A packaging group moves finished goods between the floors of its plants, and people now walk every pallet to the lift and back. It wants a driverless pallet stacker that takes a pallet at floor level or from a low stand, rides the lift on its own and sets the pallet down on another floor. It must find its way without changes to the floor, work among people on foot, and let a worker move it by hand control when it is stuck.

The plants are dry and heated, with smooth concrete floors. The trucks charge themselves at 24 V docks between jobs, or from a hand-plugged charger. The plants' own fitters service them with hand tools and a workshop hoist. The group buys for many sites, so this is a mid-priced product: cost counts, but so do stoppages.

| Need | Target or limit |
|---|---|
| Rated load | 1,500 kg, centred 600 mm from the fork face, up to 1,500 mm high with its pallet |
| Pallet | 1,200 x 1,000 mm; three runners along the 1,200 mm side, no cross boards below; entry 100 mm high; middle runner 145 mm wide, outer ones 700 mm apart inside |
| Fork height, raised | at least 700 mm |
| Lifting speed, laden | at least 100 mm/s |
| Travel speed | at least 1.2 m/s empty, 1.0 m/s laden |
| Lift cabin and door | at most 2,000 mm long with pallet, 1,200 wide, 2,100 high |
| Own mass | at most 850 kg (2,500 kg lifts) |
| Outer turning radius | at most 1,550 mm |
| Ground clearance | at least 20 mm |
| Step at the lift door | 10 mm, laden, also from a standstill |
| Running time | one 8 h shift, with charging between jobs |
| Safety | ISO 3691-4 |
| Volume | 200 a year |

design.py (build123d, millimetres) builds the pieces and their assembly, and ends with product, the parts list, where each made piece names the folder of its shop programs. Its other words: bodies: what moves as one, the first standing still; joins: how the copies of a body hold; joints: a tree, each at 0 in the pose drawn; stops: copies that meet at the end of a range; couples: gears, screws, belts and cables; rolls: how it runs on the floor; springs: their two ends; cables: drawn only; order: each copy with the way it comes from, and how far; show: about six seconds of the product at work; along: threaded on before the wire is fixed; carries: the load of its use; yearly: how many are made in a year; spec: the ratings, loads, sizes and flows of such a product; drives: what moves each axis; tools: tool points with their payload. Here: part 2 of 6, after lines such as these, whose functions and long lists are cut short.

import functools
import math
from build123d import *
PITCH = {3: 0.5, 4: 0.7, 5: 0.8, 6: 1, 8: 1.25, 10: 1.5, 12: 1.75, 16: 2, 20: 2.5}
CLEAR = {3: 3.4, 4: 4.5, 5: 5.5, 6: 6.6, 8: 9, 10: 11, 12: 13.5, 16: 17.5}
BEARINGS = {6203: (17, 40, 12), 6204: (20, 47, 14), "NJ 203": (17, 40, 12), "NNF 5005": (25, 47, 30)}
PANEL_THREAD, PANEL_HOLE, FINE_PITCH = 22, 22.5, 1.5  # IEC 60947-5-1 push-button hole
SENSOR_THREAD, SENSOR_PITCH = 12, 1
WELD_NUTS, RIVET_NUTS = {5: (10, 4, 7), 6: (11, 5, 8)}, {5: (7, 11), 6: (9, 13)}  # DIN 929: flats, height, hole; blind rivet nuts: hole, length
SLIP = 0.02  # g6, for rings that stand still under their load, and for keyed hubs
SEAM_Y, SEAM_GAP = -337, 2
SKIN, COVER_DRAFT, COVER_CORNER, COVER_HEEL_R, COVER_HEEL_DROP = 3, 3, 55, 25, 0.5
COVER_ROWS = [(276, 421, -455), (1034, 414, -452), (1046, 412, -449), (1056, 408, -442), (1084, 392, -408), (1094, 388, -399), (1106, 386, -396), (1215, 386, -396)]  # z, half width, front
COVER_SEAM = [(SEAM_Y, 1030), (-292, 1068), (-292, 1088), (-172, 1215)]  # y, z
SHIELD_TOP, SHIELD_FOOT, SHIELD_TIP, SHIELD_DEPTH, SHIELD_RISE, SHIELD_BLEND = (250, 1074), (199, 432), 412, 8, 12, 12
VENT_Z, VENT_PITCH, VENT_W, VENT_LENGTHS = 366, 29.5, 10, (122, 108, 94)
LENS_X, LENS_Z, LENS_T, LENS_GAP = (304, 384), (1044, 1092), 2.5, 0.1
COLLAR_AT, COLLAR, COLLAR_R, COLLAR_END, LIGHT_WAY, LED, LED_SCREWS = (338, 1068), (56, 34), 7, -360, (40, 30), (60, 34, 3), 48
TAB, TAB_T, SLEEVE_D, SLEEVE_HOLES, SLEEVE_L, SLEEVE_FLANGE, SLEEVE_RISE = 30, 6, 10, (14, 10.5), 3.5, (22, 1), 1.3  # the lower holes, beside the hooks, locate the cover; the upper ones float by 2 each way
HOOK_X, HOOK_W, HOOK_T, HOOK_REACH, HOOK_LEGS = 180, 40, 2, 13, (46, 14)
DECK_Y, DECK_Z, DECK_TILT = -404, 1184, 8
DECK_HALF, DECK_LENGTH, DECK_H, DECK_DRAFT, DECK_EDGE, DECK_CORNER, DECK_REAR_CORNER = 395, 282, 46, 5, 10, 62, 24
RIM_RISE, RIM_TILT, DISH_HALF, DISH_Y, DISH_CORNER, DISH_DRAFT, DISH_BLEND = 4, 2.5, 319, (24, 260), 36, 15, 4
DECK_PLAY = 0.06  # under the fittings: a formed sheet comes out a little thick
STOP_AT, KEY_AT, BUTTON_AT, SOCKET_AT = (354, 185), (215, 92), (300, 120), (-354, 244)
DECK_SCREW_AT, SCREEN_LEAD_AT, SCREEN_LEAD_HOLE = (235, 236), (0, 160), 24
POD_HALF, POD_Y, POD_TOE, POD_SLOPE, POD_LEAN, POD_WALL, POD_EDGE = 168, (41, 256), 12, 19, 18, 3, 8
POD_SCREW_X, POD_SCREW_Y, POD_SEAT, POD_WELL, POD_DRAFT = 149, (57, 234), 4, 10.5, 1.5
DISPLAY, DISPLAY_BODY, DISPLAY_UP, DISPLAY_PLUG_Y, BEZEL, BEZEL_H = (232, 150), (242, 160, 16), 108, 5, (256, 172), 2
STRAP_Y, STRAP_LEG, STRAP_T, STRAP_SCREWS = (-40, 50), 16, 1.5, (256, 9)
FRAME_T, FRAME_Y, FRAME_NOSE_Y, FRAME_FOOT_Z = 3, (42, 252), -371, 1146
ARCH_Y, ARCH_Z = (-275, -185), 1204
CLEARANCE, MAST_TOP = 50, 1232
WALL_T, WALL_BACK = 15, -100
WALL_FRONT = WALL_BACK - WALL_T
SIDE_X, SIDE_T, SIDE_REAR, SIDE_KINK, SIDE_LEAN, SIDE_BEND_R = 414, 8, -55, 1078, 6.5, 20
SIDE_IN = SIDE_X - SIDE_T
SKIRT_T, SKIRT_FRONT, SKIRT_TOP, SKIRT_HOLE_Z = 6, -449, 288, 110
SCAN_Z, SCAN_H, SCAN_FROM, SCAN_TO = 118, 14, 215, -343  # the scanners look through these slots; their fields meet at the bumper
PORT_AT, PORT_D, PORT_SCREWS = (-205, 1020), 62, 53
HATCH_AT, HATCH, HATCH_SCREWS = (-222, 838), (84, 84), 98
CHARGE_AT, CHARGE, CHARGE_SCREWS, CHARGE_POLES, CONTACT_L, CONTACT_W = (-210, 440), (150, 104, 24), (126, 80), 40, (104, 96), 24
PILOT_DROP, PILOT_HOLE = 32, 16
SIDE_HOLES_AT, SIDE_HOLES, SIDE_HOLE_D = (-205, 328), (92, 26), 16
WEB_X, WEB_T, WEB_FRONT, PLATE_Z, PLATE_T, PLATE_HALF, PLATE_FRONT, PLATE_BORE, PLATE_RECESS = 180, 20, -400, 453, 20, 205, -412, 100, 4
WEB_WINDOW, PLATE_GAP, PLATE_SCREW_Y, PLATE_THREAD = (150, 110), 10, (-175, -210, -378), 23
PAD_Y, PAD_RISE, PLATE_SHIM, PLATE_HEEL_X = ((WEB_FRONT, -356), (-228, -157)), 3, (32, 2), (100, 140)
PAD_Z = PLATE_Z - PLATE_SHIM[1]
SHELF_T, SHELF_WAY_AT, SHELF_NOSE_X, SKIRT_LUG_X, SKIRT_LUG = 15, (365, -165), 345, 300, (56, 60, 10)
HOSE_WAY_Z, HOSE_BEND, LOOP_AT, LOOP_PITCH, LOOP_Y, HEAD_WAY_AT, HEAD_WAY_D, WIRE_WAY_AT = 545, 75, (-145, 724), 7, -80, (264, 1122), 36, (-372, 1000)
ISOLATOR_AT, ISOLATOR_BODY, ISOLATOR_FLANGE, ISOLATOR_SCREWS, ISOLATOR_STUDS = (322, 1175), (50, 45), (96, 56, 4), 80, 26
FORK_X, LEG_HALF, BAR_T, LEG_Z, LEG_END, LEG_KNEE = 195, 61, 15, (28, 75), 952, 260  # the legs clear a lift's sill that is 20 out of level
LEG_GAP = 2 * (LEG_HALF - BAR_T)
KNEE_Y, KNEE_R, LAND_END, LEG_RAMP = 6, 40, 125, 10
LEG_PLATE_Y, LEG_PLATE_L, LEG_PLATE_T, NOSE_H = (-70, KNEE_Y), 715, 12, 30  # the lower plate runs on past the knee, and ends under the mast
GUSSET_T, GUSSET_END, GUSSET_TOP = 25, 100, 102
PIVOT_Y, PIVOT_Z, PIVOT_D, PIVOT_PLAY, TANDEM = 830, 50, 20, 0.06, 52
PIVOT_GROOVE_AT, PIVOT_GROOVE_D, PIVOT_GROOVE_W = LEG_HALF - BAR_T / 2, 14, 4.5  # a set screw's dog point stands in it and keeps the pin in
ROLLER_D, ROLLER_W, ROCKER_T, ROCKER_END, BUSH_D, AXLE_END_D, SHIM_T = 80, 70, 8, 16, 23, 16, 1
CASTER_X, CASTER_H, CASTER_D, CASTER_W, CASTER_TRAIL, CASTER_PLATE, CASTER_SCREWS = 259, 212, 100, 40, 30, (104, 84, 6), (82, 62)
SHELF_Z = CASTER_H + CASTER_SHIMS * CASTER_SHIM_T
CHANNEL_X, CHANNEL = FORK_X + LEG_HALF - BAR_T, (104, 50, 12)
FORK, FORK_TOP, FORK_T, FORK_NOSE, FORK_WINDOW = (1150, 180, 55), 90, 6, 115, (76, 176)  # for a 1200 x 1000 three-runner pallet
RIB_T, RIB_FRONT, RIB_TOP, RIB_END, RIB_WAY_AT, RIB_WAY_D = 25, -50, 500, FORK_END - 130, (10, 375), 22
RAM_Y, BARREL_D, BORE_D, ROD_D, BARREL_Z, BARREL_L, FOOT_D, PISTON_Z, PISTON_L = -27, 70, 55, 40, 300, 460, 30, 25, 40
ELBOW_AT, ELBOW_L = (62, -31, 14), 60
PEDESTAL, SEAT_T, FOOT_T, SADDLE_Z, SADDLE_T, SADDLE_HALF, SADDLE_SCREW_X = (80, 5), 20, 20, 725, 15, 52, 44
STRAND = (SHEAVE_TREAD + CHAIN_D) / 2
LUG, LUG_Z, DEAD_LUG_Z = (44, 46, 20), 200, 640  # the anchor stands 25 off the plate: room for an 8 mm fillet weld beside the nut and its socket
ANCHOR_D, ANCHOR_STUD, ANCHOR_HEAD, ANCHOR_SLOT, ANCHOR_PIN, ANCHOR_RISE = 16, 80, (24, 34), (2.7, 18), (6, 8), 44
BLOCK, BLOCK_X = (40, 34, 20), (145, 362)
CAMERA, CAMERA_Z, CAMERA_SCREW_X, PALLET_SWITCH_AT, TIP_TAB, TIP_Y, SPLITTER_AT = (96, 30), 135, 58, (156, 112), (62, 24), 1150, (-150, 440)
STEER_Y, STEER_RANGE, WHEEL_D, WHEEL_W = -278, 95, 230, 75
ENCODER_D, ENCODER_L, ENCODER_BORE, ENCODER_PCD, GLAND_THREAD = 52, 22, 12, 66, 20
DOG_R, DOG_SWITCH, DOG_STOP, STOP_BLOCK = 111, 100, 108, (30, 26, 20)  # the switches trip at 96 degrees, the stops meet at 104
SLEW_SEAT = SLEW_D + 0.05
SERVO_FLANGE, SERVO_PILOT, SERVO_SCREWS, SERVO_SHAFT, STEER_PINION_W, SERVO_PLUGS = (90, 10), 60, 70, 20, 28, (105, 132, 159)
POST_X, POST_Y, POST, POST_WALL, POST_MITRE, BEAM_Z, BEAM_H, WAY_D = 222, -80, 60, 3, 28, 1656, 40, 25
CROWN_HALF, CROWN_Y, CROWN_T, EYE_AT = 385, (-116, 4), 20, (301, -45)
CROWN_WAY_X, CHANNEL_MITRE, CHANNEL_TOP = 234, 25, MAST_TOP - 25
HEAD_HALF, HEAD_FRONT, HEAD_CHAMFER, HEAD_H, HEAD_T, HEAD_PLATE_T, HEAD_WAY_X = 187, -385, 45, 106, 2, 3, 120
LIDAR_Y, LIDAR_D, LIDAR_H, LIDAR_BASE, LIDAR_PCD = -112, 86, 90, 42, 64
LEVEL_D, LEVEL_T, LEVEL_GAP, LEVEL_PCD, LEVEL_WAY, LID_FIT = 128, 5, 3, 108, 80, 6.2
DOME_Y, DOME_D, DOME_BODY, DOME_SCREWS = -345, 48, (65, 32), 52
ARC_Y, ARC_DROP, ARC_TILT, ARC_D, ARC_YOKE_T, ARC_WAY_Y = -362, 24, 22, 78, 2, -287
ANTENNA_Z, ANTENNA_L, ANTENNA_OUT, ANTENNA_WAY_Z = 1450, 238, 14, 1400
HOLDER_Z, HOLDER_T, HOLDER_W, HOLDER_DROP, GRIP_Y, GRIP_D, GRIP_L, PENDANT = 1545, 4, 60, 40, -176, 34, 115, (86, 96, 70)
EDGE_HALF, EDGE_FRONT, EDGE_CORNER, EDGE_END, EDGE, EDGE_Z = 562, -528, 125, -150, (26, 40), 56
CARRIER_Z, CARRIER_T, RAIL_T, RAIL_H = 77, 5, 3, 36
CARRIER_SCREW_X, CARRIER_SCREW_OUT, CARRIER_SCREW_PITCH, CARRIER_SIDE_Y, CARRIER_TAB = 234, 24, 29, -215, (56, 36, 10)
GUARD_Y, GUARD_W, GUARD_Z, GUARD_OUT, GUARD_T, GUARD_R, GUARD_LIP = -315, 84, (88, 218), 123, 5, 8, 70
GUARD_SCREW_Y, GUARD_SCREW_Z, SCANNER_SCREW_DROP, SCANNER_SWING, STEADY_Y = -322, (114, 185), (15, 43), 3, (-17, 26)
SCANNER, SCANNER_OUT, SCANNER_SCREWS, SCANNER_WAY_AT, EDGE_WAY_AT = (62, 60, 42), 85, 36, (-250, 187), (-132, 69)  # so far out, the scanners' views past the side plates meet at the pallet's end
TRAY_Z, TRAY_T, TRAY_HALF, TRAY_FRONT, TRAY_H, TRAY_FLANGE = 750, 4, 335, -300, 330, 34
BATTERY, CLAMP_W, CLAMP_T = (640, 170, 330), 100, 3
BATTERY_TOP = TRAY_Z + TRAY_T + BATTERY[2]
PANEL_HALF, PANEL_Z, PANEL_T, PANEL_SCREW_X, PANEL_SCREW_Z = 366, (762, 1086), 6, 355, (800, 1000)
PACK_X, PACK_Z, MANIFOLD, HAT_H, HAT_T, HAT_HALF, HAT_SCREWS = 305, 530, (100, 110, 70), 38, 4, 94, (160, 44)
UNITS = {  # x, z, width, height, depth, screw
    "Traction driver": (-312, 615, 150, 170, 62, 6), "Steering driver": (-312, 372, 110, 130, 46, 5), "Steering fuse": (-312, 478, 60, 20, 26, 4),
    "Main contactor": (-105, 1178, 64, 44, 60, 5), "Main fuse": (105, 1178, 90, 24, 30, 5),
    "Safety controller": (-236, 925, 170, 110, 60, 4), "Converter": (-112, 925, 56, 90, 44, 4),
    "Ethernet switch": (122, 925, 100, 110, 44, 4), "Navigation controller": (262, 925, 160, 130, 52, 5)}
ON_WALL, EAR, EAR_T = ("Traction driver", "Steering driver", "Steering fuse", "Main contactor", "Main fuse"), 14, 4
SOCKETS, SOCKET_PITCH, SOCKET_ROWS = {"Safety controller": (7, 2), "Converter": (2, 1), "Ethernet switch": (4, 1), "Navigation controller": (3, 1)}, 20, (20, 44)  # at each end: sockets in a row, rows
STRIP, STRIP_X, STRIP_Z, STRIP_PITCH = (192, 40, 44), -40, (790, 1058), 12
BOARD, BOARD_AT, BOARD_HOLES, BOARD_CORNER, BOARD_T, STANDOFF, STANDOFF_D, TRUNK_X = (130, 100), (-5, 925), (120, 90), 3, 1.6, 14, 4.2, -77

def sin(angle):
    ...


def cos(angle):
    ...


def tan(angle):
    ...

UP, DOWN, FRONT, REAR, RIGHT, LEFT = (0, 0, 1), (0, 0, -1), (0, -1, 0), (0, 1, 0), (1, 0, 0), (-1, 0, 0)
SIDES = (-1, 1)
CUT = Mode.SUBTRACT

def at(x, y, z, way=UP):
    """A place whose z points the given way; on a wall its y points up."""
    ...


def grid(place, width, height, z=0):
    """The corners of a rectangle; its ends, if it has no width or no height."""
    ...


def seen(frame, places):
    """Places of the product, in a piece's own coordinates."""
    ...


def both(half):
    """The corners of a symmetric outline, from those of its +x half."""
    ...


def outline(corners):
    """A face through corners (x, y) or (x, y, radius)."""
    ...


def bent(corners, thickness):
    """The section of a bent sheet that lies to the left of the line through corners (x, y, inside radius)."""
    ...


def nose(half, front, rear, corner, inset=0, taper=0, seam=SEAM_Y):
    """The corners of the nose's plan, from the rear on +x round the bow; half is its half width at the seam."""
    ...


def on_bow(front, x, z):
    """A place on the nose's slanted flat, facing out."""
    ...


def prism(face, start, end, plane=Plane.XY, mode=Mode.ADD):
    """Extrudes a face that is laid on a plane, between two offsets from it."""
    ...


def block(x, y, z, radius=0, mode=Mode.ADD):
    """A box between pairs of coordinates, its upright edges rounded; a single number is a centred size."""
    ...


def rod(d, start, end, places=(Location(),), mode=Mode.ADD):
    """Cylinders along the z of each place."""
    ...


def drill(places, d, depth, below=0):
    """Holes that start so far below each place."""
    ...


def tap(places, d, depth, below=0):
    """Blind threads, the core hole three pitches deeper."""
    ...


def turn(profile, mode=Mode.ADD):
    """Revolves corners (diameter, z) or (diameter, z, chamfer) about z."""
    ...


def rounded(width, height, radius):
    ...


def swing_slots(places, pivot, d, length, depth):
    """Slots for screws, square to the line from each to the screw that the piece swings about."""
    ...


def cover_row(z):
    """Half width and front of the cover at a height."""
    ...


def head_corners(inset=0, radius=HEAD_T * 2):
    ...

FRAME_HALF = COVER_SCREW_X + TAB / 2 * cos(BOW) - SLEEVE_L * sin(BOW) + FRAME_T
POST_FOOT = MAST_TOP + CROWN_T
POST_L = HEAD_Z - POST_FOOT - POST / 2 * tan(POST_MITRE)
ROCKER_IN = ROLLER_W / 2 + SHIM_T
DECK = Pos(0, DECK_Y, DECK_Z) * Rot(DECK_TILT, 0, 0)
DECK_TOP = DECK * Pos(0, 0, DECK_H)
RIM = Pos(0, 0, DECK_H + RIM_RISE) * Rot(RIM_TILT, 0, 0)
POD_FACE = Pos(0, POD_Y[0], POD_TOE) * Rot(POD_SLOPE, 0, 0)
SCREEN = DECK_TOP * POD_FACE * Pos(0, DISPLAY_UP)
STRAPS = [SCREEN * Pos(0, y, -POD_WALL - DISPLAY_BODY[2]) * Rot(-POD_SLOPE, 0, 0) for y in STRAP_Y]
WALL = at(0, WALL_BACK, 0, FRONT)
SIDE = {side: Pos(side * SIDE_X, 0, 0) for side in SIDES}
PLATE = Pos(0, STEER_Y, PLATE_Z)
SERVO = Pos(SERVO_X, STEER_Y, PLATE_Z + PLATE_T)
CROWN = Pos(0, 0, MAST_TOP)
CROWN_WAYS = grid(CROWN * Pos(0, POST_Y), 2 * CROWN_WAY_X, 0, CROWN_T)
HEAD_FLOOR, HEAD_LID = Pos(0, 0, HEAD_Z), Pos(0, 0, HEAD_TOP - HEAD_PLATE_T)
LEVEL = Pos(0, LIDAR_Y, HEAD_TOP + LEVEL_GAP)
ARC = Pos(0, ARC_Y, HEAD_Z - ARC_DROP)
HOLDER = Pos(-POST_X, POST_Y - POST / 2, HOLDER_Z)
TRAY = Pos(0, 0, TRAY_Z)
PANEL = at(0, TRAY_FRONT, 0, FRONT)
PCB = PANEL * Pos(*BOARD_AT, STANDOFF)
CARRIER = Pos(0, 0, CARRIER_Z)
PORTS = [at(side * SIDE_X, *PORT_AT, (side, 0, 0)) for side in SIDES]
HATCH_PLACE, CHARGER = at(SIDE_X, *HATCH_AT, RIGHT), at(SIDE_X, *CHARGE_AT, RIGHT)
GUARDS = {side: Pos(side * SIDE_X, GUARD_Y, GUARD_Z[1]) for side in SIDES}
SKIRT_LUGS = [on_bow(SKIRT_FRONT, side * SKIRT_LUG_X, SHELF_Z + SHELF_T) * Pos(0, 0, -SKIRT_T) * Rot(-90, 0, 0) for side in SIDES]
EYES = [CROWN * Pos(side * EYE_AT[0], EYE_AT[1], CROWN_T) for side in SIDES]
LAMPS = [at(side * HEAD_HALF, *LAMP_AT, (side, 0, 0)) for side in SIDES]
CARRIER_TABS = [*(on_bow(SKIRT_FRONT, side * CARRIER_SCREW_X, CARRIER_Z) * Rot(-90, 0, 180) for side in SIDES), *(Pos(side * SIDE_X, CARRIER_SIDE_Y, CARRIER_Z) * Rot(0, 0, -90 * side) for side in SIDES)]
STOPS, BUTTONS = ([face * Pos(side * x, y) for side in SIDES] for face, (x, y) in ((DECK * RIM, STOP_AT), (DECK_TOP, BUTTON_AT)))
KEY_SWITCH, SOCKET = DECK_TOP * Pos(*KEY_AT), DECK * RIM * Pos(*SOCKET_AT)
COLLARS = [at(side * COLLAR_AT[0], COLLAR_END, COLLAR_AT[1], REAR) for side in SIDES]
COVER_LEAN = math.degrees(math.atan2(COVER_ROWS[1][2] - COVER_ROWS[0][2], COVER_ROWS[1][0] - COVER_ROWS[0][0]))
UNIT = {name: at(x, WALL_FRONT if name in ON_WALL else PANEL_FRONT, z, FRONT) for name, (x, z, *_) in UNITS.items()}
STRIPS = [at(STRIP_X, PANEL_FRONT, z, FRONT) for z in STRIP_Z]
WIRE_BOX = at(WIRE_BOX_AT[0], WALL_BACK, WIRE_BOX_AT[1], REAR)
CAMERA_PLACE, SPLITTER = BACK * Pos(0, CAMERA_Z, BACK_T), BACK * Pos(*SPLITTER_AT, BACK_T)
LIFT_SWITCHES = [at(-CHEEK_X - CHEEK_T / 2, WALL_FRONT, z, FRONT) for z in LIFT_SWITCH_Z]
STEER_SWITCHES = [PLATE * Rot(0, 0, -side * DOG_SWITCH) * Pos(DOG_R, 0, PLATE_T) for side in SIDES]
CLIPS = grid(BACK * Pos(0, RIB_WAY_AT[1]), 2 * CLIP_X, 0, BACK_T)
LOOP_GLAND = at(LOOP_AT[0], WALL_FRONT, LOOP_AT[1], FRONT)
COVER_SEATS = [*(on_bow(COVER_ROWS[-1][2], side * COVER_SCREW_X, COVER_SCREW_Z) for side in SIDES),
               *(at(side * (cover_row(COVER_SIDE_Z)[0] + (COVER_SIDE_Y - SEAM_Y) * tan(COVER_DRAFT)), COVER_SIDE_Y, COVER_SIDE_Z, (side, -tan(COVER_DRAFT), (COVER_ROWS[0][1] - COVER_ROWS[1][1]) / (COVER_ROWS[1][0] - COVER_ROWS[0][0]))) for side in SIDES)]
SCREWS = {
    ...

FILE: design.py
    "Battery screw": ("ISO7380", 8, 12, grid(at(0, WALL_FRONT - BATTERY[1] - CLAMP_T, BATTERY_TOP - 24, FRONT), 60, 0)),
    "Panel screw": ("ISO7380", 6, 16, [PANEL * Pos(side * PANEL_SCREW_X, z, PANEL_T) for side in SIDES for z in PANEL_SCREW_Z]),
    "Strip screw": ("ISO4762", 4, 8, [screw for strip in STRIPS for screw in grid(strip, STRIP[0] + EAR, 0, 2)]),
    "Board screw": ("ISO4762", 3, 6, grid(PCB, *BOARD_HOLES, BOARD_T)),
    "Camera screw": ("ISO7380", 5, 10, grid(CAMERA_PLACE, 2 * CAMERA_SCREW_X, 0, 3)),
    "Clip screw": ("ISO7380", 4, 8, [clip * Pos(0, 16, 2) for clip in CLIPS]),
    "Splitter screw": ("ISO4762", 4, 12, grid(SPLITTER, 0, 84, EAR_T)),
    "Height encoder screw": ("ISO4762", 5, 12, grid(WIRE_BOX, 66, 0, EAR_T)),
    **{f"{name} screw": ("ISO4762", screw, 12 if name in ON_WALL else 10, grid(UNIT[name], width - EAR if width > 100 or name in SOCKETS else 0, height + EAR, EAR_T)) for name, (_, _, width, height, _, screw) in UNITS.items()},
}
NUTS_BELOW = {"Deck screw": SKIN + FRAME_T, "Screen housing screw": POD_SEAT + SKIN + FRAME_T, "Yoke screw": ARC_YOKE_T + HEAD_PLATE_T, "Panel screw": PANEL_T + TRAY_T,
              "Level screw": LEVEL_T + LEVEL_GAP + HEAD_PLATE_T}


def heads(name):
    return SCREWS[name][3]


def clear_for(frame, name, depth, below=0, only=slice(None)):
    """Clearance holes for a set of screws, in the piece that stands at frame."""
    drill(seen(frame, heads(name)[only]), CLEAR[SCREWS[name][1]], depth, below)


def thread_for(frame, name, depth, below, only=slice(None), blind=False):
    """Threads for a set of screws, which start so far below their heads."""
    (tap if blind else drill)(seen(frame, heads(name)[only]), SCREWS[name][1], depth, below)


def threads_for(frame, name, depth, below, only=slice(None)):
    """The same threads, as a bought unit lists them."""
    return [thread(place, SCREWS[name][1], -below, -below - depth) for place in seen(frame, heads(name)[only])]


def thread(place, d, start, end, male=False, pitch=None):
    return {"male": male, "d": d, "pitch": pitch or PITCH[d], "from": list((place * Pos(0, 0, start)).position), "to": list((place * Pos(0, 0, end)).position)}


def behind(name):
    """The places of the weld nuts behind the sheet that a set of screws goes into."""
    return [place * Pos(0, 0, -NUTS_BELOW[name]) * Rot(180, 0, 0) for place in heads(name)]


def nut_holes(frame, name, thickness):
    drill(seen(frame, behind(name)), WELD_NUTS[SCREWS[name][1]][2], thickness)


def half_of(name, side):
    """Of a set of screws for both sides, those of one."""
    middle = len(heads(name)) // 2
    return slice(middle) if side < 0 else slice(middle, None)


# Covers
def cover_body(inset, rear, past=0):
    """The cover's outer body, or the body so far inside it, running past its top and foot."""
    rows = [(COVER_ROWS[0][0] - past, *cover_row(COVER_ROWS[0][0] - past)), *COVER_ROWS[1:-1], (COVER_ROWS[-1][0] + past, *COVER_ROWS[-1][1:])]
    slopes = [math.degrees(math.atan2(0.75 * (b[2] - a[2]), b[0] - a[0])) for a, b in zip(rows, rows[1:])]
    leans = [0, *((a + b) / 2 for a, b in zip(slopes, slopes[1:])), 0]
    sections = [(Pos(0, 0, z - inset * sin(lean)) * outline(nose(half, front, rear, COVER_CORNER, inset * cos(lean), COVER_DRAFT))).outer_wire() for (z, half, front), lean in zip(rows, leans)]
    return Solid.make_loft(sections[:2], True).fuse(Solid.make_loft(sections[1:-1]), Solid.make_loft(sections[-2:], True))


def shield(grown):
    """The flanks of the shield-shaped recess, which slope at 45 degrees."""
    sections = []
    for y, more in ((-470, 22 + grown), (-400, grown - 48)):
        corners = both([(SHIELD_TOP[0] + more, SHIELD_TOP[1] + 1), (SHIELD_FOOT[0] + more, SHIELD_FOOT[1] - more, 50 + more), (0, SHIELD_TIP - 6 - more, 700 + more)])
        sections.append((at(0, y, 0, FRONT) * outline(corners)).outer_wire())
    return Solid.make_loft(sections, True)


def cover_form(inset, rear, past=0):
    """The cover's body with the recess, whose rim and foot are blended, and which runs out in the shoulder."""
    (foot, *low), (_, *high), end = *COVER_ROWS[:2], SHIELD_TOP[1]
    blank = Solid.make_loft([(Pos(0, 0, z) * outline(nose(*row, rear, COVER_CORNER, inset - 0.2, COVER_DRAFT))).outer_wire() for z, row in ((foot, low), (end, high))], True)
    flanks, floor = shield(inset * math.sqrt(2)), Pos(0, 0, SHIELD_RISE) * cover_body(inset + SHIELD_DEPTH, rear)
    panel = blank - (flanks - floor)
    lies_on = lambda shape, edge: shape.shell().distance_to(edge @ 0.5) < 0.01
    for face, radius in ((floor, SHIELD_BLEND + inset), (blank, SHIELD_BLEND - inset)):
        panel = panel.fillet(radius, [edge for edge in panel.edges() if edge.center().Z < end - 0.1 and lies_on(flanks, edge) and lies_on(face, edge)])
    return cover_body(inset, rear, past) - (Solid.make_box(600, 80, end - VENT_Z - 2, Plane((-300, -480, VENT_Z))) - panel)


@functools.cache
def make_cover():
    rear, (foot, *_), (top, *_) = COVER_SEAM[-1][0], COVER_ROWS[0], COVER_ROWS[-1]
    outside, inside = cover_form(0, rear + 5), cover_form(SKIN, rear + 10, 2)
    heel = [(SEAM_Y - 2 * COVER_HEEL_R, foot - 10), (SEAM_Y - 2 * COVER_HEEL_R, foot - COVER_HEEL_DROP), (SEAM_Y, foot - COVER_HEEL_DROP, COVER_HEEL_R)]
    with BuildPart() as cover:
        add(outside)
        add(inside, mode=CUT)
        prism(outline([*heel, *COVER_SEAM, (rear, top + 10), (0, top + 10), (0, foot - 10)]), -500, 500, Plane.YZ, CUT)
        with BuildSketch(Plane.XZ.offset(420)):
            for k, length in enumerate(VENT_LENGTHS):
                with Locations((0, VENT_Z - k * VENT_PITCH)):
                    SlotOverall(length, VENT_W)
        extrude(amount=50, mode=CUT)
        for d, seats in zip(SLEEVE_HOLES, (COVER_SEATS[:2], COVER_SEATS[2:])):
            rod(d, -SKIN - 2, 2, seats, CUT)
        for collar in COLLARS:
            prism(rounded(COLLAR[0] + 1, COLLAR[1] + 1, COLLAR_R), -100, 0, Plane(collar), CUT)
    return cover.part


@functools.cache
def make_turn_lens(side):
    """An amber lens that lies on the shoulder's corner; its collar goes through a window in the cover and carries the LED module."""
    collar = Plane(COLLARS[1])
    outside, inside = cover_body(-LENS_GAP - LENS_T, COVER_SEAM[1][0]), cover_body(-LENS_GAP, COVER_SEAM[-1][0], 2)
    (x0, x1), (z0, z1) = LENS_X, LENS_Z
    tube = Solid.extrude(collar.location * (rounded(*COLLAR, COLLAR_R) - rounded(*LIGHT_WAY, 4)), collar.z_dir * -100) & cover_body(-LENS_GAP - LENS_T / 2, COVER_SEAM[1][0])
    with BuildPart() as lens:
        add(outside)
        add(inside, mode=CUT)
        prism(outline([(x0, z0, 6), (x1 + 12, z0, 6), (x1 - 14, z1, 20), (x0, z1, 8)]), 340, 470, Plane.XZ, Mode.INTERSECT)
        add(tube)
        drill(heads("Turn LED screw")[half_of("Turn LED screw", 1)], 2.3, 8, LED[2])
        if side < 0:
            mirror(about=Plane.YZ, mode=Mode.REPLACE)
    return lens.part


@functools.cache
def make_cover_hook():
    """Bonded inside the cover, it hangs on the skirt's edge while the screws are out."""
    up, down = HOOK_LEGS
    with BuildPart() as hook:
        prism(bent([(up * tan(COVER_LEAN), up), (0, 0, HOOK_T), (HOOK_REACH, 0, HOOK_T), (HOOK_REACH, -down)], HOOK_T), -HOOK_W / 2, HOOK_W / 2, Plane.YZ)
    return hook.part


def deck_body(inset, below=0):
    """The deck's outer body, or the body so far inside it: a raised rim round a shallow dish."""
    walls, hollow = [], []
    for z in (-below, 2 * DECK_H):
        less = inset / cos(DECK_DRAFT) + z * tan(DECK_DRAFT)
        corners = nose(DECK_HALF, 0, DECK_LENGTH - less, DECK_CORNER, less, COVER_DRAFT, SEAM_Y - DECK_Y)
        walls.append((Pos(0, 0, z) * outline([c if len(c) > 2 else (*c, DECK_REAR_CORNER - less) for c in corners])).outer_wire())
    for z in (-inset, DECK_H):
        more = inset / cos(DISH_DRAFT) + z * tan(DISH_DRAFT)
        corners = nose(DISH_HALF, DISH_Y[0], DISH_Y[1] + more, DISH_CORNER, -more)
        hollow.append((Pos(0, 0, DECK_H + z) * outline([c if len(c) > 2 else (*c, DISH_CORNER + more) for c in corners])).outer_wire())
    top, dish = Plane(RIM).offset(-inset), Solid.make_loft(hollow, True)
    rim = lambda shape: shape.faces().filter_by(GeomType.PLANE).filter_by(top)[0]
    body = Solid.make_loft(walls, True).split(top, Keep.BOTTOM)
    body = body.fillet(DECK_EDGE - inset, rim(body).edges()) - dish.fillet(DISH_BLEND + inset, dish.edges().group_by(Axis.Z)[0])
    return body.fillet(DISH_BLEND + SKIN - inset, rim(body).inner_wires()[0].edges())


@functools.cache
def make_deck():
    outside, inside = deck_body(DECK_PLAY), deck_body(SKIN, 1)
    with BuildPart() as deck:
        add(outside)
        add(inside, mode=CUT)
        drill(seen(DECK, [*STOPS, *BUTTONS, KEY_SWITCH, SOCKET]), PANEL_HOLE, SKIN)
        drill([Pos(*SCREEN_LEAD_AT, DECK_H)], SCREEN_LEAD_HOLE, SKIN)
        clear_for(DECK, "Deck screw", SKIN)
        clear_for(DECK, "Screen housing screw", SKIN, POD_SEAT)
    return deck.part


def pod_body(inset, below=0):
    """The screen's wedge, or the body so far inside it."""
    sections = []
    for z in (-below, 110):
        half, rear = POD_HALF - inset / cos(POD_LEAN) - z * tan(POD_LEAN), POD_Y[1] - inset / cos(POD_LEAN) - z * tan(POD_LEAN)
        sections.append((Pos(0, 0, z) * outline(both([(half, POD_Y[0] + inset + z * tan(2 * POD_DRAFT), 14 - inset), (half, rear, 20 - inset)]))).outer_wire())
    body = Solid.make_loft(sections, True).split(Plane(POD_FACE).offset(-inset), Keep.BOTTOM)
    return body.fillet(POD_EDGE - inset, body.faces().sort_by(Axis(POD_FACE.position, Plane(POD_FACE).z_dir))[-1].edges())

def pod_cone(place, d, below=0):
    """A boss or a well of the screen's wedge, of that diameter at its place and widening upward."""
    return Solid.make_cone(d / 2 - below * tan(POD_DRAFT), d / 2 + 90 * tan(POD_DRAFT), 90 + below, Plane(Pos(place.position) * Pos(0, 0, -below)))


@functools.cache
def make_screen_housing():
    outside, inside, face = pod_body(0), pod_body(POD_WALL, 1), DECK_TOP.inverse() * SCREEN
    feet, bosses, (x, y) = seen(DECK_TOP, heads("Screen housing screw")), seen(DECK_TOP, heads("Screen screw")), (size / 2 + 0.9 for size in DISPLAY)
    rims = [Pos(0, 0, z) * face * Pos(0, 0, -POD_WALL / 2) * outline(both([(x + more, -y - more, 3), (x + more, y + more, 3)])) for z in (-2, 6) for more in [z * tan(2 * POD_DRAFT)]]
    bezel = [Pos(0, 0, z) * face * rounded(BEZEL[0] - 2 * z, BEZEL[1] - 2 * z, 8 - z) for z in (-1, BEZEL_H)]
    with BuildPart() as housing:
        add(outside)
        add(inside, mode=CUT)
        add(Solid.make_loft([section.outer_wire() for section in bezel], True))
        for foot in feet:
            add(pod_cone(foot, POD_WELL + 2 * POD_WALL, POD_SEAT) & outside)
            add(pod_cone(foot, POD_WELL), mode=CUT)
        for place in bosses:
            add(pod_cone(place * Pos(0, 0, -STRAP_T), 7) & outside)
        add(Solid.make_loft([rim.outer_wire() for rim in rims], True), mode=CUT)
        for place in bosses:
            add(Solid.make_cone(1.5, 1.5 - 20 * tan(0.6), 20, Plane(place * Pos(0, 0, -STRAP_T) * Rot(180, 0, 0))), mode=CUT)
        drill(feet, CLEAR[5], POD_SEAT)
    return housing.part


@functools.cache
def make_screen_strap():
    """Presses the screen against the rim of its window."""
    half = STRAP_SCREWS[0] / 2 + 6
    with BuildPart() as strap:
        prism(bent([(STRAP_LEG, 0), (0, 0, STRAP_T), (-STRAP_LEG * cos(POD_SLOPE), -STRAP_LEG * sin(POD_SLOPE))], STRAP_T), -half, half, Plane.YZ)
        drill(seen(STRAPS[0], heads("Screen screw")[:2]), 4, STRAP_T)
    return strap.part


@functools.cache
def make_side_plate(side):
    """Upright to the shoulder, then leaning in under the deck."""
    rim = lambda y: DECK_Z + (y - DECK_Y) * tan(DECK_TILT) - SEAM_GAP
    seam = [(y + SEAM_GAP, z - 1) for y, z in COVER_SEAM]
    upper = Plane((0, 0, SIDE_KINK), REAR, (cos(SIDE_LEAN), 0, sin(SIDE_LEAN)))
    slanted = lambda y, z: (y, (z - SIDE_KINK) / cos(SIDE_LEAN))
    with BuildPart() as plate:
        prism(bent([(0, CLEARANCE), (0, SIDE_KINK, SIDE_BEND_R), (-170 * tan(SIDE_LEAN), SIDE_KINK + 170)], SIDE_T), -SIDE_REAR, -seam[0][0], Plane.XZ)
        prism(outline([seam[0], seam[1], (seam[1][0], 1300), (seam[0][0], 1300)]), -40, 10, Plane.YZ, CUT)
        prism(outline([slanted(*p) for p in (seam[2], (seam[3][0], rim(seam[3][0])), (SIDE_REAR, rim(SIDE_REAR)), (SIDE_REAR, 1300), (seam[2][0], 1300))]), -20, 10, upper, CUT)
        drill(seen(SIDE[1], PORTS[1:]), PORT_D, SIDE_T)
        thread_for(SIDE[1], "Port screw", SIDE_T, 3, half_of("Port screw", 1))
        thread_for(SIDE[1], "Guard screw", SIDE_T, GUARD_T, half_of("Guard screw", 1))
        drill([at(0, *SCANNER_WAY_AT, RIGHT), at(0, *EDGE_WAY_AT, RIGHT)], 20, SIDE_T)
        if side > 0:
            prism(Pos(*HATCH_AT) * outline(both([(HATCH[0] / 2 + 0.5, -HATCH[1] / 2 - 0.5, 4), (HATCH[0] / 2 + 0.5, HATCH[1] / 2 + 0.5, 4)])), -SIDE_T, 0, Plane.YZ, CUT)
            thread_for(SIDE[1], "Hatch screw", SIDE_T, 2)
            thread_for(SIDE[1], "Charge block screw", SIDE_T, 13)
            drill(seen(SIDE[1], grid(CHARGER, CHARGE_POLES, 0)), 24, SIDE_T)
            drill(seen(SIDE[1], [CHARGER * Pos(0, -PILOT_DROP)]), PILOT_HOLE, SIDE_T)
            drill(grid(at(0, *SIDE_HOLES_AT, RIGHT), *SIDE_HOLES), SIDE_HOLE_D, SIDE_T)
        else:
            mirror(about=Plane.YZ, mode=Mode.REPLACE)
    return plate.part


def sheet_nose(half, front, rear, corner, thickness):
    """A strip that is rolled to the nose's plan, inside it."""
    return bent([(x, y, *(r - thickness for r in radius)) for x, y, *radius in nose(half, front, rear, corner)[::-1]], thickness)


@functools.cache
def make_skirt():
    """Screwed to the caster shelves and the bumper; with it off, wheel, brake, motor and oil plugs lie open."""
    with BuildPart() as skirt:
        prism(sheet_nose(SIDE_X, SKIRT_FRONT, SEAM_Y + SEAM_GAP, COVER_CORNER, SKIRT_T), CLEARANCE, SKIRT_TOP)
        drill([at(0, SKIRT_FRONT, SKIRT_HOLE_Z, FRONT)], 20, 2 * SKIRT_T)
        for side in SIDES:
            inner, outer = (tuple((on_bow(SKIRT_FRONT, side * SCAN_FROM, 0) * Pos(0, 0, out)).position)[:2] for out in (-20, 20))
            prism(outline([inner, outer, (side * (SIDE_X + 20), outer[1]), (side * (SIDE_X + 20), SCAN_TO), (inner[0], SCAN_TO)]), SCAN_Z - SCAN_H / 2, SCAN_Z + SCAN_H / 2, mode=CUT)
    return skirt.part


@functools.cache
def make_skirt_lug():
    """Lies on a caster shelf."""
    width, reach, thickness = SKIRT_LUG
    with BuildPart() as lug:
        prism(outline(both([(width / 2, 0), (width / 2, reach, 6)])), 0, thickness)
        clear_for(SKIRT_LUGS[0], "Skirt screw", thickness, only=half_of("Skirt screw", -1))
    return lug.part


@functools.cache
def make_bumper_carrier():
    inner, outer = nose(SIDE_X, SKIRT_FRONT, EDGE_END, COVER_CORNER, -1.5), nose(EDGE_HALF, EDGE_FRONT, EDGE_END, EDGE_CORNER, EDGE[0] - 8)
    with BuildPart() as carrier:
        prism(outline([c if len(c) > 2 else (*c, 5) for c in outer + inner[::-1]]), 0, CARRIER_T)
        clear_for(CARRIER, "Carrier screw", CARRIER_T)
    return carrier.part


@functools.cache
def make_bumper_rail():
    with BuildPart() as rail:
        prism(bent([(x, y, *(r - RAIL_T for r in radius)) for x, y, *radius in nose(EDGE_HALF, EDGE_FRONT, EDGE_END, EDGE_CORNER, EDGE[0])[::-1]], RAIL_T), -RAIL_H, 0)
        clear_for(CARRIER, "Edge screw", RAIL_T)
    return rail.part


@functools.cache
def make_safety_edge():
    depth, height = EDGE
    plan = outline(nose(EDGE_HALF, EDGE_FRONT, EDGE_END, EDGE_CORNER, depth)).outer_wire()
    path = Wire(plan.edges().sort_by(Axis.Y)[:-1])
    section = at(EDGE_HALF - depth, EDGE_END, 0, FRONT) * outline([(0, -height / 2), (depth, -height / 2, 18), (depth, height / 2, 18), (0, height / 2)])
    with BuildPart() as edge:
        sweep(section, path)
        thread_for(Pos(0, 0, EDGE_Z), "Edge screw", 7, RAIL_T)
    return edge.part


@functools.cache
def make_scanner_guard(side):
    """A C that stands out from the side, with a lip in front to which the scanner is screwed. Its slots set the scan plane level, across and along, with the scanner in place:
    a spanner reaches the hexagon heads on the side plate through the 49 mm gap behind the scanner, from the front or the rear. Two screws in its roof then steady the scanner."""
    height, t, lip = GUARD_Z[1] - GUARD_Z[0], GUARD_T, (SCANNER_OUT - 32, SCANNER_OUT + 32)
    with BuildPart() as guard:
        prism(bent([(GUARD_OUT, 0), (0, 0, GUARD_R), (0, -height, GUARD_R), (GUARD_OUT, -height)], t), t + GUARD_R - GUARD_W / 2, GUARD_W / 2 - 2 * t, Plane.XZ)
        prism(bent([(2 * t + GUARD_R - GUARD_W / 2, 0), (-GUARD_W / 2, 0, GUARD_R), (-GUARD_W / 2, -GUARD_LIP)], t), *lip, Plane.YZ)
        fillet(guard.edges().filter_by(Axis.Z).group_by(Axis.X)[-1].group_by(Axis.Y)[-1], 30)
        block((0, t), (-GUARD_W / 2, SEAM_Y - GUARD_Y), tuple(SCAN_Z - GUARD_Z[1] + end * SCAN_H / 2 for end in SIDES), mode=CUT)
        for name in ("Guard screw", "Scanner screw"):
            *others, pivot = seen(GUARDS[1], heads(name)[half_of(name, 1)])
            drill([pivot], CLEAR[SCREWS[name][1]], t)
            swing_slots(others, pivot, CLEAR[SCREWS[name][1]], SCANNER_SWING, t)
        thread_for(GUARDS[1], "Steady screw", t, SCREWS["Steady screw"][2] - GUARD_R - t, half_of("Steady screw", 1))
        if side < 0:
            mirror(about=Plane.YZ, mode=Mode.REPLACE)
    return guard.part


# Gantry and head
@functools.cache
def make_mast_head():
    """Closes the mast, stops the carriage, and carries the posts and the lifting eyes."""
    with BuildPart() as head:
        block(2 * CROWN_HALF, CROWN_Y, (0, CROWN_T), 10)
        clear_for(CROWN, "Mast head screw", CROWN_T)
        drill(seen(CROWN, EYES), 20, CROWN_T)
        drill(seen(CROWN, CROWN_WAYS), WAY_D, CROWN_T)
    return head.part


@functools.cache
def make_post(holder):
    with BuildPart() as post:
        block(POST, POST, (0, POST_L + POST), 2 * POST_WALL)
        block(POST - 2 * POST_WALL, POST - 2 * POST_WALL, (0, POST_L + POST), POST_WALL, CUT)
        split(bisect_by=Plane((0, 0, POST_L), z_dir=(sin(POST_MITRE), 0, cos(POST_MITRE))), keep=Keep.BOTTOM)
        drill([at(-POST / 2, 0, BEAM_Z + BEAM_H / 2 - 4 - POST_FOOT, LEFT)], WAY_D, POST_WALL)
        drill([at(POST / 2, 0, ANTENNA_Z - POST_FOOT, RIGHT)], RIVET_NUTS[6][0], POST_WALL)
        drill([at(POST / 2, 0, ANTENNA_WAY_Z - POST_FOOT, RIGHT)], 12, POST_WALL)
        if holder:
            drill(seen(Pos(-POST_X, POST_Y, POST_FOOT) * Rot(0, 0, 180), heads("Holder screw")), RIVET_NUTS[5][0], POST_WALL, HOLDER_T)
    return post.part


@functools.cache
def make_post_cap():
    with BuildPart() as cap:
        block(POST / cos(POST_MITRE) - 4, POST - 2, (0, HEAD_T), 2 * POST_WALL)
    return cap.part


@functools.cache
def make_beam():
    half = POST_X - POST / 2
    with BuildPart() as beam:
        with BuildSketch(Plane.YZ):
            RectangleRounded(POST, BEAM_H, 2 * POST_WALL)
            RectangleRounded(POST - 2 * POST_WALL, BEAM_H - 2 * POST_WALL, POST_WALL, mode=CUT)
        extrude(amount=half, both=True)
        drill(grid(Pos(0, 0, BEAM_H / 2), 2 * HEAD_WAY_X, 0), WAY_D, POST_WALL)
    return beam.part


@functools.cache
def make_head_floor():
    with BuildPart() as floor:
        prism(outline(head_corners()), 0, HEAD_PLATE_T)
        drill(grid(Pos(0, POST_Y, HEAD_PLATE_T), 2 * HEAD_WAY_X, 0), WAY_D, HEAD_PLATE_T)
        drill([Pos(0, ARC_WAY_Y, HEAD_PLATE_T)], 12, HEAD_PLATE_T)
        nut_holes(HEAD_FLOOR, "Yoke screw", HEAD_PLATE_T)
        clear_for(HEAD_FLOOR, "Saddle screw", HEAD_PLATE_T)
    return floor.part


@functools.cache
def make_head_wall():
    with BuildPart() as wall:
        prism(bent(head_corners(radius=HEAD_T)[::-1], HEAD_T), HEAD_PLATE_T, HEAD_H - HEAD_PLATE_T)
        drill(seen(HEAD_FLOOR, LAMPS), PANEL_HOLE, HEAD_T)
    return wall.part


@functools.cache
def make_head_back():
    with BuildPart() as back:
        block(2 * (HEAD_HALF - HEAD_T), HEAD_H - 2 * HEAD_PLATE_T, (0, HEAD_T))
    return back.part


@functools.cache
def make_head_lid():
    with BuildPart() as lid:
        prism(outline(head_corners()), 0, HEAD_PLATE_T)
        drill([Pos(0, DOME_Y, HEAD_PLATE_T)], DOME_D + 1, HEAD_PLATE_T)
        drill([Pos(0, LIDAR_Y, HEAD_PLATE_T)], LEVEL_WAY, HEAD_PLATE_T)
        nut_holes(HEAD_LID, "Level screw", HEAD_PLATE_T)
        clear_for(HEAD_LID, "Dome screw", HEAD_PLATE_T)
        clear_for(HEAD_LID, "Head lid screw", HEAD_PLATE_T, only=slice(1, 3))
        drill(seen(HEAD_LID, heads("Head lid screw")[::3]), LID_FIT, HEAD_PLATE_T)  # two close holes bring the lid back to its place
    return lid.part


@functools.cache
def make_level_plate():
    """Carries the lidar on three stacks of shims, which set its plane level."""
    with BuildPart() as plate:
        turn([(30, 0), (LEVEL_D, 0), (LEVEL_D, LEVEL_T), (30, LEVEL_T)])
        clear_for(LEVEL, "Lidar screw", LEVEL_T)
        clear_for(LEVEL, "Level screw", LEVEL_T)
    return plate.part


@functools.cache
def make_projector_yoke():
    half, t = ARC_D / 2 + 2 + ARC_YOKE_T, ARC_YOKE_T
    with BuildPart() as yoke:
        prism(bent([(half, -12), (half, ARC_DROP, t), (-half, ARC_DROP, t), (-half, -12)], t), -12, 12, Plane.XZ)
        fillet(yoke.edges().filter_by(Axis.X).group_by(Axis.Z)[0], 8)
        clear_for(ARC, "Yoke screw", t)
        clear_for(ARC, "Projector screw", t)
    return yoke.part


@functools.cache
def make_pendant_holder():
    """A forked shelf; the collar of the pendant's grip drops into its eye."""
    reach = GRIP_Y - HOLDER.position.Y
    with BuildPart() as holder:
        prism(bent([(0, -HOLDER_DROP), (0, 0, HOLDER_T), (reach - HOLDER_W / 2, 0)], HOLDER_T), -HOLDER_W / 2, HOLDER_W / 2, Plane.YZ)
        fillet(holder.edges().filter_by(Axis.Z).group_by(Axis.Y)[0], 8)
        drill([Pos(0, reach)], GRIP_D + 9, HOLDER_T)
        block(GRIP_D + 2, (reach - HOLDER_W, reach), (-HOLDER_T, 0), mode=CUT)
        clear_for(HOLDER, "Holder screw", HOLDER_T)
    return holder.part


# Chassis weldment
@functools.cache
def make_bulkhead():
    with BuildPart() as wall:
        prism(outline(both([(SIDE_IN, CLEARANCE), (SIDE_IN, SIDE_KINK - SIDE_T * tan(SIDE_LEAN / 2), SIDE_BEND_R), (SIDE_X - SIDE_T / cos(SIDE_LEAN) - (MAST_TOP - SIDE_KINK) * tan(SIDE_LEAN), MAST_TOP)])), 0, WALL_T)
        with BuildSketch():
            with Locations(ISOLATOR_AT):
                Circle(ISOLATOR_BODY[0] / 2 + 2)
            with Locations(*both([HEAD_WAY_AT]), WIRE_WAY_AT, (ELBOW_AT[0], HOSE_WAY_Z)):
                Circle(HEAD_WAY_D / 2)
        extrude(amount=WALL_T, mode=CUT)
        drill(seen(WALL, LIFT_SWITCHES), SENSOR_THREAD, WALL_T)
        drill(seen(WALL, [LOOP_GLAND]), GLAND_THREAD, WALL_T)
        for name, below in (*((f"{unit} screw", EAR_T) for unit in ON_WALL), ("Pack bracket screw", HAT_T), ("Battery clamp screw", CLAMP_T), ("Height encoder screw", EAR_T), ("Isolator screw", ISOLATOR_FLANGE[2])):
            thread_for(WALL, name, WALL_T, below)
    return wall.part


@functools.cache
def make_leg_bar():
    """One side of a support leg. Its knee is welded to mast and bulkhead; the fork comes to rest on the land behind the knee."""
    (low, high), land = LEG_Z, FORK_TOP - FORK_T
    with BuildPart() as bar:
        prism(outline([(WALL_BACK, CLEARANCE), (WALL_BACK + LEG_RAMP, low, 15), (LEG_END - 25, low, 10), (LEG_END, low + 12, 5), (LEG_END, high, 3), (LAND_END + 20, high, 20), (LAND_END, land), (KNEE_Y, land, KNEE_R),
                       (KNEE_Y, LEG_KNEE - 60, 20), (-50, LEG_KNEE, 20), (WALL_BACK, LEG_KNEE)]), 0, BAR_T)
        drill([Pos(PIVOT_Y, PIVOT_Z, BAR_T)], PIVOT_D, BAR_T)
        drill([at(PIVOT_Y, high, BAR_T / 2, REAR)], SCREWS["Pivot screw"][1], high - PIVOT_Z)
    return bar.part


@functools.cache
def make_leg_plate():
    with BuildPart() as plate:
        block(LEG_GAP, (0, LEG_PLATE_L), (0, LEG_PLATE_T))
    return plate.part


@functools.cache
def make_knee_gusset():
    """Widens the outer knee and leads its thrust into the mast's flange. Welded all round to bar, leg plate and channel; the seam on the bar is ground flush, as the fork rests there."""
    flange, foot, land = WALL_BACK + CHANNEL[0], LEG_Z[1], FORK_TOP - FORK_T
    with BuildPart() as gusset:
        prism(outline([(flange, foot), (GUSSET_END, foot), (GUSSET_END, land), (KNEE_Y, land, KNEE_R), (KNEE_Y, LEG_KNEE), (flange, LEG_KNEE)]), 0, GUSSET_T)
        block((flange, GUSSET_END), (GUSSET_TOP, LEG_KNEE), (0, GUSSET_T), mode=CUT)
    return gusset.part


@functools.cache
def make_leg_nose():
    with BuildPart() as bar:
        block(LEG_GAP, NOSE_H, (0, BAR_T))
    return bar.part


@functools.cache
def make_mast_channel(side):
    """Its top is mitred down toward the bulkhead: the head's leads and their M12 plugs drop through the mast head and come out sideways, 39 above the web.
    The rear flange, on which the upper roller bears, keeps its full height."""
    (width, flange, wall), length = CHANNEL, CHANNEL_TOP - CLEARANCE
    with BuildPart() as channel:
        block(width, (0, flange), (0, length + width))
        block(width - 2 * wall, (wall, flange), (0, length + width), mode=CUT)
        split(bisect_by=Plane((0, 0, length), z_dir=(-side * sin(CHANNEL_MITRE), 0, cos(CHANNEL_MITRE))), keep=Keep.BOTTOM)
    return channel.part


@functools.cache
def make_mast_foot():
    half = FORK_X - LEG_HALF
    with BuildPart() as foot:
        prism(outline(both([(half, WALL_BACK), (half, RIB_FRONT - 6), (half - 34, RIB_FRONT - 6, 10), (70, RAM_Y + 48, 10)])), 0, FOOT_T)
    return foot.part


@functools.cache
def make_pedestal():
    size, wall = PEDESTAL
    height = BARREL_Z - SEAT_T - CLEARANCE - FOOT_T
    with BuildPart() as pedestal:
        block(size, size, (0, height), 2 * wall)
        block(size - 2 * wall, size - 2 * wall, (0, height), wall, CUT)
    return pedestal.part


@functools.cache
def make_cylinder_seat():
    with BuildPart() as seat:
        prism(outline(both([(SADDLE_HALF - 2, WALL_BACK - RAM_Y), (SADDLE_HALF - 2, 45, 12)])), 0, SEAT_T)
        drill([Pos(0, 0, SEAT_T)], FOOT_D + 0.6, SEAT_T)
    return seat.part


@functools.cache
def make_cylinder_saddle():
    with BuildPart() as saddle:
        block(2 * SADDLE_HALF, (WALL_BACK - RAM_Y, -1), (0, SADDLE_T))
        rod(BARREL_D, 0, SADDLE_T, mode=CUT)
        thread_for(Pos(0, RAM_Y, SADDLE_Z), "Clamp screw", 17, 21, blind=True)
    return saddle.part


@functools.cache
def make_cylinder_clamp():
    with BuildPart() as clamp:
        prism(outline(both([(SADDLE_HALF, 1), (SADDLE_HALF, 20, 1), (36, 20), (36, 45, 24)])), 0, SADDLE_T)
        rod(BARREL_D, 0, SADDLE_T, mode=CUT)
        clear_for(Pos(0, RAM_Y, SADDLE_Z), "Clamp screw", 19)
    return clamp.part


@functools.cache
def make_chain_lug():
    width, depth, thickness = LUG
    heel = WALL_BACK - RAM_Y + STRAND
    with BuildPart() as lug:
        prism(outline(both([(width / 2, heel), (width / 2, heel + depth, 12)])), 0, thickness)
        drill([Pos(0, 0, thickness)], CLEAR[ANCHOR_D], thickness)
    return lug.part


@functools.cache
def make_mast_block():
    with BuildPart() as lug:
        block(*BLOCK[:2], (0, BLOCK[2]))
        rod(12, 0, BLOCK[2], mode=CUT)
    return lug.part


@functools.cache
def make_drive_plate():
    """Carries the whole drive, and slides out with it toward the front. Its seats are milled after the stops are welded on.
    Two heels butt on the bulkhead, so the steering axis keeps its distance from that wall wherever the webs stand."""
    wall, rear, (inner, outer) = WALL_FRONT - STEER_Y, WALL_FRONT - PLATE_GAP - STEER_Y, PLATE_HEEL_X
    with BuildPart() as plate:
        prism(outline(both([(PLATE_HALF, PLATE_FRONT - STEER_Y, 20), (PLATE_HALF, rear, 10), (outer + PLATE_GAP, rear, 10), (outer, wall), (inner, wall), (inner - PLATE_GAP, rear, 10)])), 0, PLATE_T)
        clear_for(PLATE, "Plate screw", PLATE_T)
        turn([(0, 0), (SLEW_SEAT, 0), (SLEW_SEAT, PLATE_RECESS), (PLATE_BORE, PLATE_RECESS), (PLATE_BORE, PLATE_T), (0, PLATE_T)], CUT)
        drill(seen(PLATE, [SERVO]), SERVO_PILOT, PLATE_T)
        clear_for(PLATE, "Slewing screw", PLATE_T)
        thread_for(PLATE, "Servo screw", PLATE_T, SERVO_FLANGE[1])
        drill(seen(PLATE, STEER_SWITCHES), SENSOR_THREAD, PLATE_T)
    return plate.part


@functools.cache
def make_steering_stop():
    """Hangs under the drive plate, in the way of the dog on the ring gear."""
    with BuildPart() as stop:
        block(*STOP_BLOCK[:2], (0, STOP_BLOCK[2]))
    return stop.part


@functools.cache
def make_drive_web(stock=0):
    """Its two pads are milled and tapped before welding, well away from the seams. Both webs are welded in while screwed to one fixture plate."""
    with BuildPart() as web:
        block((WEB_FRONT, WALL_FRONT), (SHELF_Z, PAD_Z - PAD_RISE), (0, WEB_T))
        for pad in PAD_Y:
            block(pad, (PAD_Z - PAD_RISE, PAD_Z + stock), (0, WEB_T))
        prism(Pos((WEB_FRONT + WALL_FRONT) / 2, (SHELF_Z + PLATE_Z) / 2) * rounded(*WEB_WINDOW, 30), 0, WEB_T, mode=CUT)
        if not stock:
            thread_for(sideways(WEB_X), "Plate screw", PLATE_THREAD, PLATE_T + PLATE_SHIM[1], half_of("Plate screw", 1), blind=True)
    return web.part


@functools.cache
def make_plate_shim():
    """A stack under each screw of the drive plate, made up by feeler gauge, takes out what welding has moved the pads."""
    length, height = PLATE_SHIM
    with BuildPart() as shim:
        block(WEB_T, length, (0, height), 2)
        rod(CLEAR[10], 0, height, mode=CUT)
    return shim.part


@functools.cache
def make_caster_shelf():
    """Drawn for the +x side; turned over for the other."""
    rear, front = SEAM_Y + SEAM_GAP, WEB_FRONT
    with BuildPart() as shelf:
        prism(outline([(WEB_X + WEB_T, WALL_FRONT), (WEB_X + WEB_T, front), (SHELF_NOSE_X, front, 10), (SHELF_NOSE_X, rear, 10), (SIDE_IN, rear), (SIDE_IN, WALL_FRONT)]), 0, SHELF_T)
        drill([Pos(*SHELF_WAY_AT, SHELF_T)], HEAD_WAY_D, SHELF_T)
        thread_for(Pos(0, 0, SHELF_Z), "Caster screw", SHELF_T, CASTER_PLATE[2] + SHELF_Z - CASTER_H, half_of("Caster screw", 1))
        thread_for(Pos(0, 0, SHELF_Z), "Skirt screw", SHELF_T, SKIRT_LUG[2], half_of("Skirt screw", 1))
    return shelf.part


@functools.cache
def make_battery_tray():
    t, outer = TRAY_T, TRAY_HALF + TRAY_FLANGE
    with BuildPart() as tray:
        prism(bent([(-TRAY_HALF, TRAY_H), (-TRAY_HALF, 0, t), (TRAY_HALF, 0, t), (TRAY_HALF, TRAY_H)], t), -WALL_FRONT, -TRAY_FRONT - 2 * t, Plane.XZ)
        for side in SIDES:
            corners = [(side * (TRAY_HALF - t), TRAY_FRONT + 3 * t), (side * (TRAY_HALF - t), TRAY_FRONT, t), (side * outer, TRAY_FRONT)]
            prism(bent(corners[::side], t), 24, TRAY_H - 60)
        prism(outline([(-265, 50, 20), (-150, 50, 20), (-150, TRAY_H - 50, 20), (-265, TRAY_H - 50, 20)]), -outer, outer, Plane.YZ, CUT)
        nut_holes(TRAY, "Panel screw", t)
    return tray.part


@functools.cache
def make_deck_frame():
    """Carries deck and screen; its cheeks reach the bulkhead under the deck's rim, and arch over the battery's cables."""
    top, t = DECK_H - SKIN, FRAME_T
    local = lambda y, z: tuple((DECK.inverse() * Pos(0, y, z)).position)[1:]
    cheek = [(FRAME_Y[0], top + 1), (FRAME_Y[0], 20), local(FRAME_NOSE_Y, 1195), local(FRAME_NOSE_Y, FRAME_FOOT_Z), local(ARCH_Y[0], FRAME_FOOT_Z), *((*local(y, ARCH_Z), 20) for y in ARCH_Y), local(ARCH_Y[1], FRAME_FOOT_Z),
             local(WALL_FRONT, FRAME_FOOT_Z), local(WALL_FRONT, 1220), (FRAME_Y[1], -5), (FRAME_Y[1], top + 1)]
    with BuildPart() as frame:
        prism(bent([(FRAME_HALF, -100), (FRAME_HALF, top, t), (-FRAME_HALF, top, t), (-FRAME_HALF, -100)], t), -320, 0, Plane.XZ)
        prism(outline(cheek), -FRAME_HALF, FRAME_HALF, Plane.YZ, Mode.INTERSECT)
        drill([Pos(*KEY_AT, top), Pos(*SCREEN_LEAD_AT, top)], 44, t)
        nut_holes(DECK, "Deck screw", t)
        nut_holes(DECK, "Screen housing screw", t)
    return frame.part


@functools.cache
def make_tab():
    """A weld-on tab with an M6 thread, below z = 0."""
    with BuildPart() as tab:
        block(TAB, TAB, (-TAB_T, 0), 2)
        drill([Location()], 6, TAB_T)
    return tab.part

@functools.cache
def make_carrier_tab():
    width, reach, thickness = CARRIER_TAB
    with BuildPart() as tab:
        prism(outline(both([(width / 2, 0), (width / 2, reach, 6)])), -thickness, 0)
        thread_for(CARRIER_TABS[0], "Carrier screw", thickness, CARRIER_T, slice(2))
    return tab.part


# Load rollers and casters
@functools.cache
def make_rocker_plate():
    drop = ROLLER_D / 2 - PIVOT_Z
    with BuildPart() as plate:
        prism(outline(both([(0, drop - ROCKER_END), (TANDEM + ROCKER_END, drop - ROCKER_END, 15), (TANDEM + ROCKER_END, drop + ROCKER_END, 15), (0, 21, 60)])[1:]), -ROCKER_T / 2, ROCKER_T / 2)
        rod(BUSH_D, -ROCKER_T, ROCKER_T, mode=CUT)
        rod(AXLE_END_D, -ROCKER_T, ROCKER_T, grid(Pos(0, drop), 2 * TANDEM, 0), CUT)
    return plate.part


@functools.cache
def make_rocker_bush():
    with BuildPart() as bush:
        end = ROCKER_IN + ROCKER_T
        turn([(PIVOT_D, end - 10), (BUSH_D, end - 10, 0.4), (BUSH_D, end), (30, end), (30, end + 1.5), (PIVOT_D, end + 1.5)])
    return bush.part


@functools.cache
def make_roller_axle():
    d, end = BEARINGS[6204][0] - SLIP, ROCKER_IN + ROCKER_T - 0.5
    half = [(0, end), (AXLE_END_D + 0.05, end, 0.5), (AXLE_END_D + 0.05, ROCKER_IN), (d, ROCKER_IN, 0.5)]
    with BuildPart() as axle:
        turn(half + [(p[0], -p[1], *p[2:]) for p in half[::-1]])
    return axle.part


@functools.cache
def make_pivot_pin():
    """Both ends are grooved, so it goes in either way round; the grooves' chamfers spare the bushes' lining."""
    d, outer, inner = PIVOT_D - PIVOT_PLAY, PIVOT_GROOVE_AT + PIVOT_GROOVE_W / 2, PIVOT_GROOVE_AT - PIVOT_GROOVE_W / 2
    half = [(0, LEG_HALF), (d, LEG_HALF, 1), (d, outer, 0.5), (PIVOT_GROOVE_D, outer), (PIVOT_GROOVE_D, inner), (d, inner, 0.5)]
    with BuildPart() as pin:
        turn(half + [(p[0], -p[1], *p[2:]) for p in half[::-1]])
    return pin.part
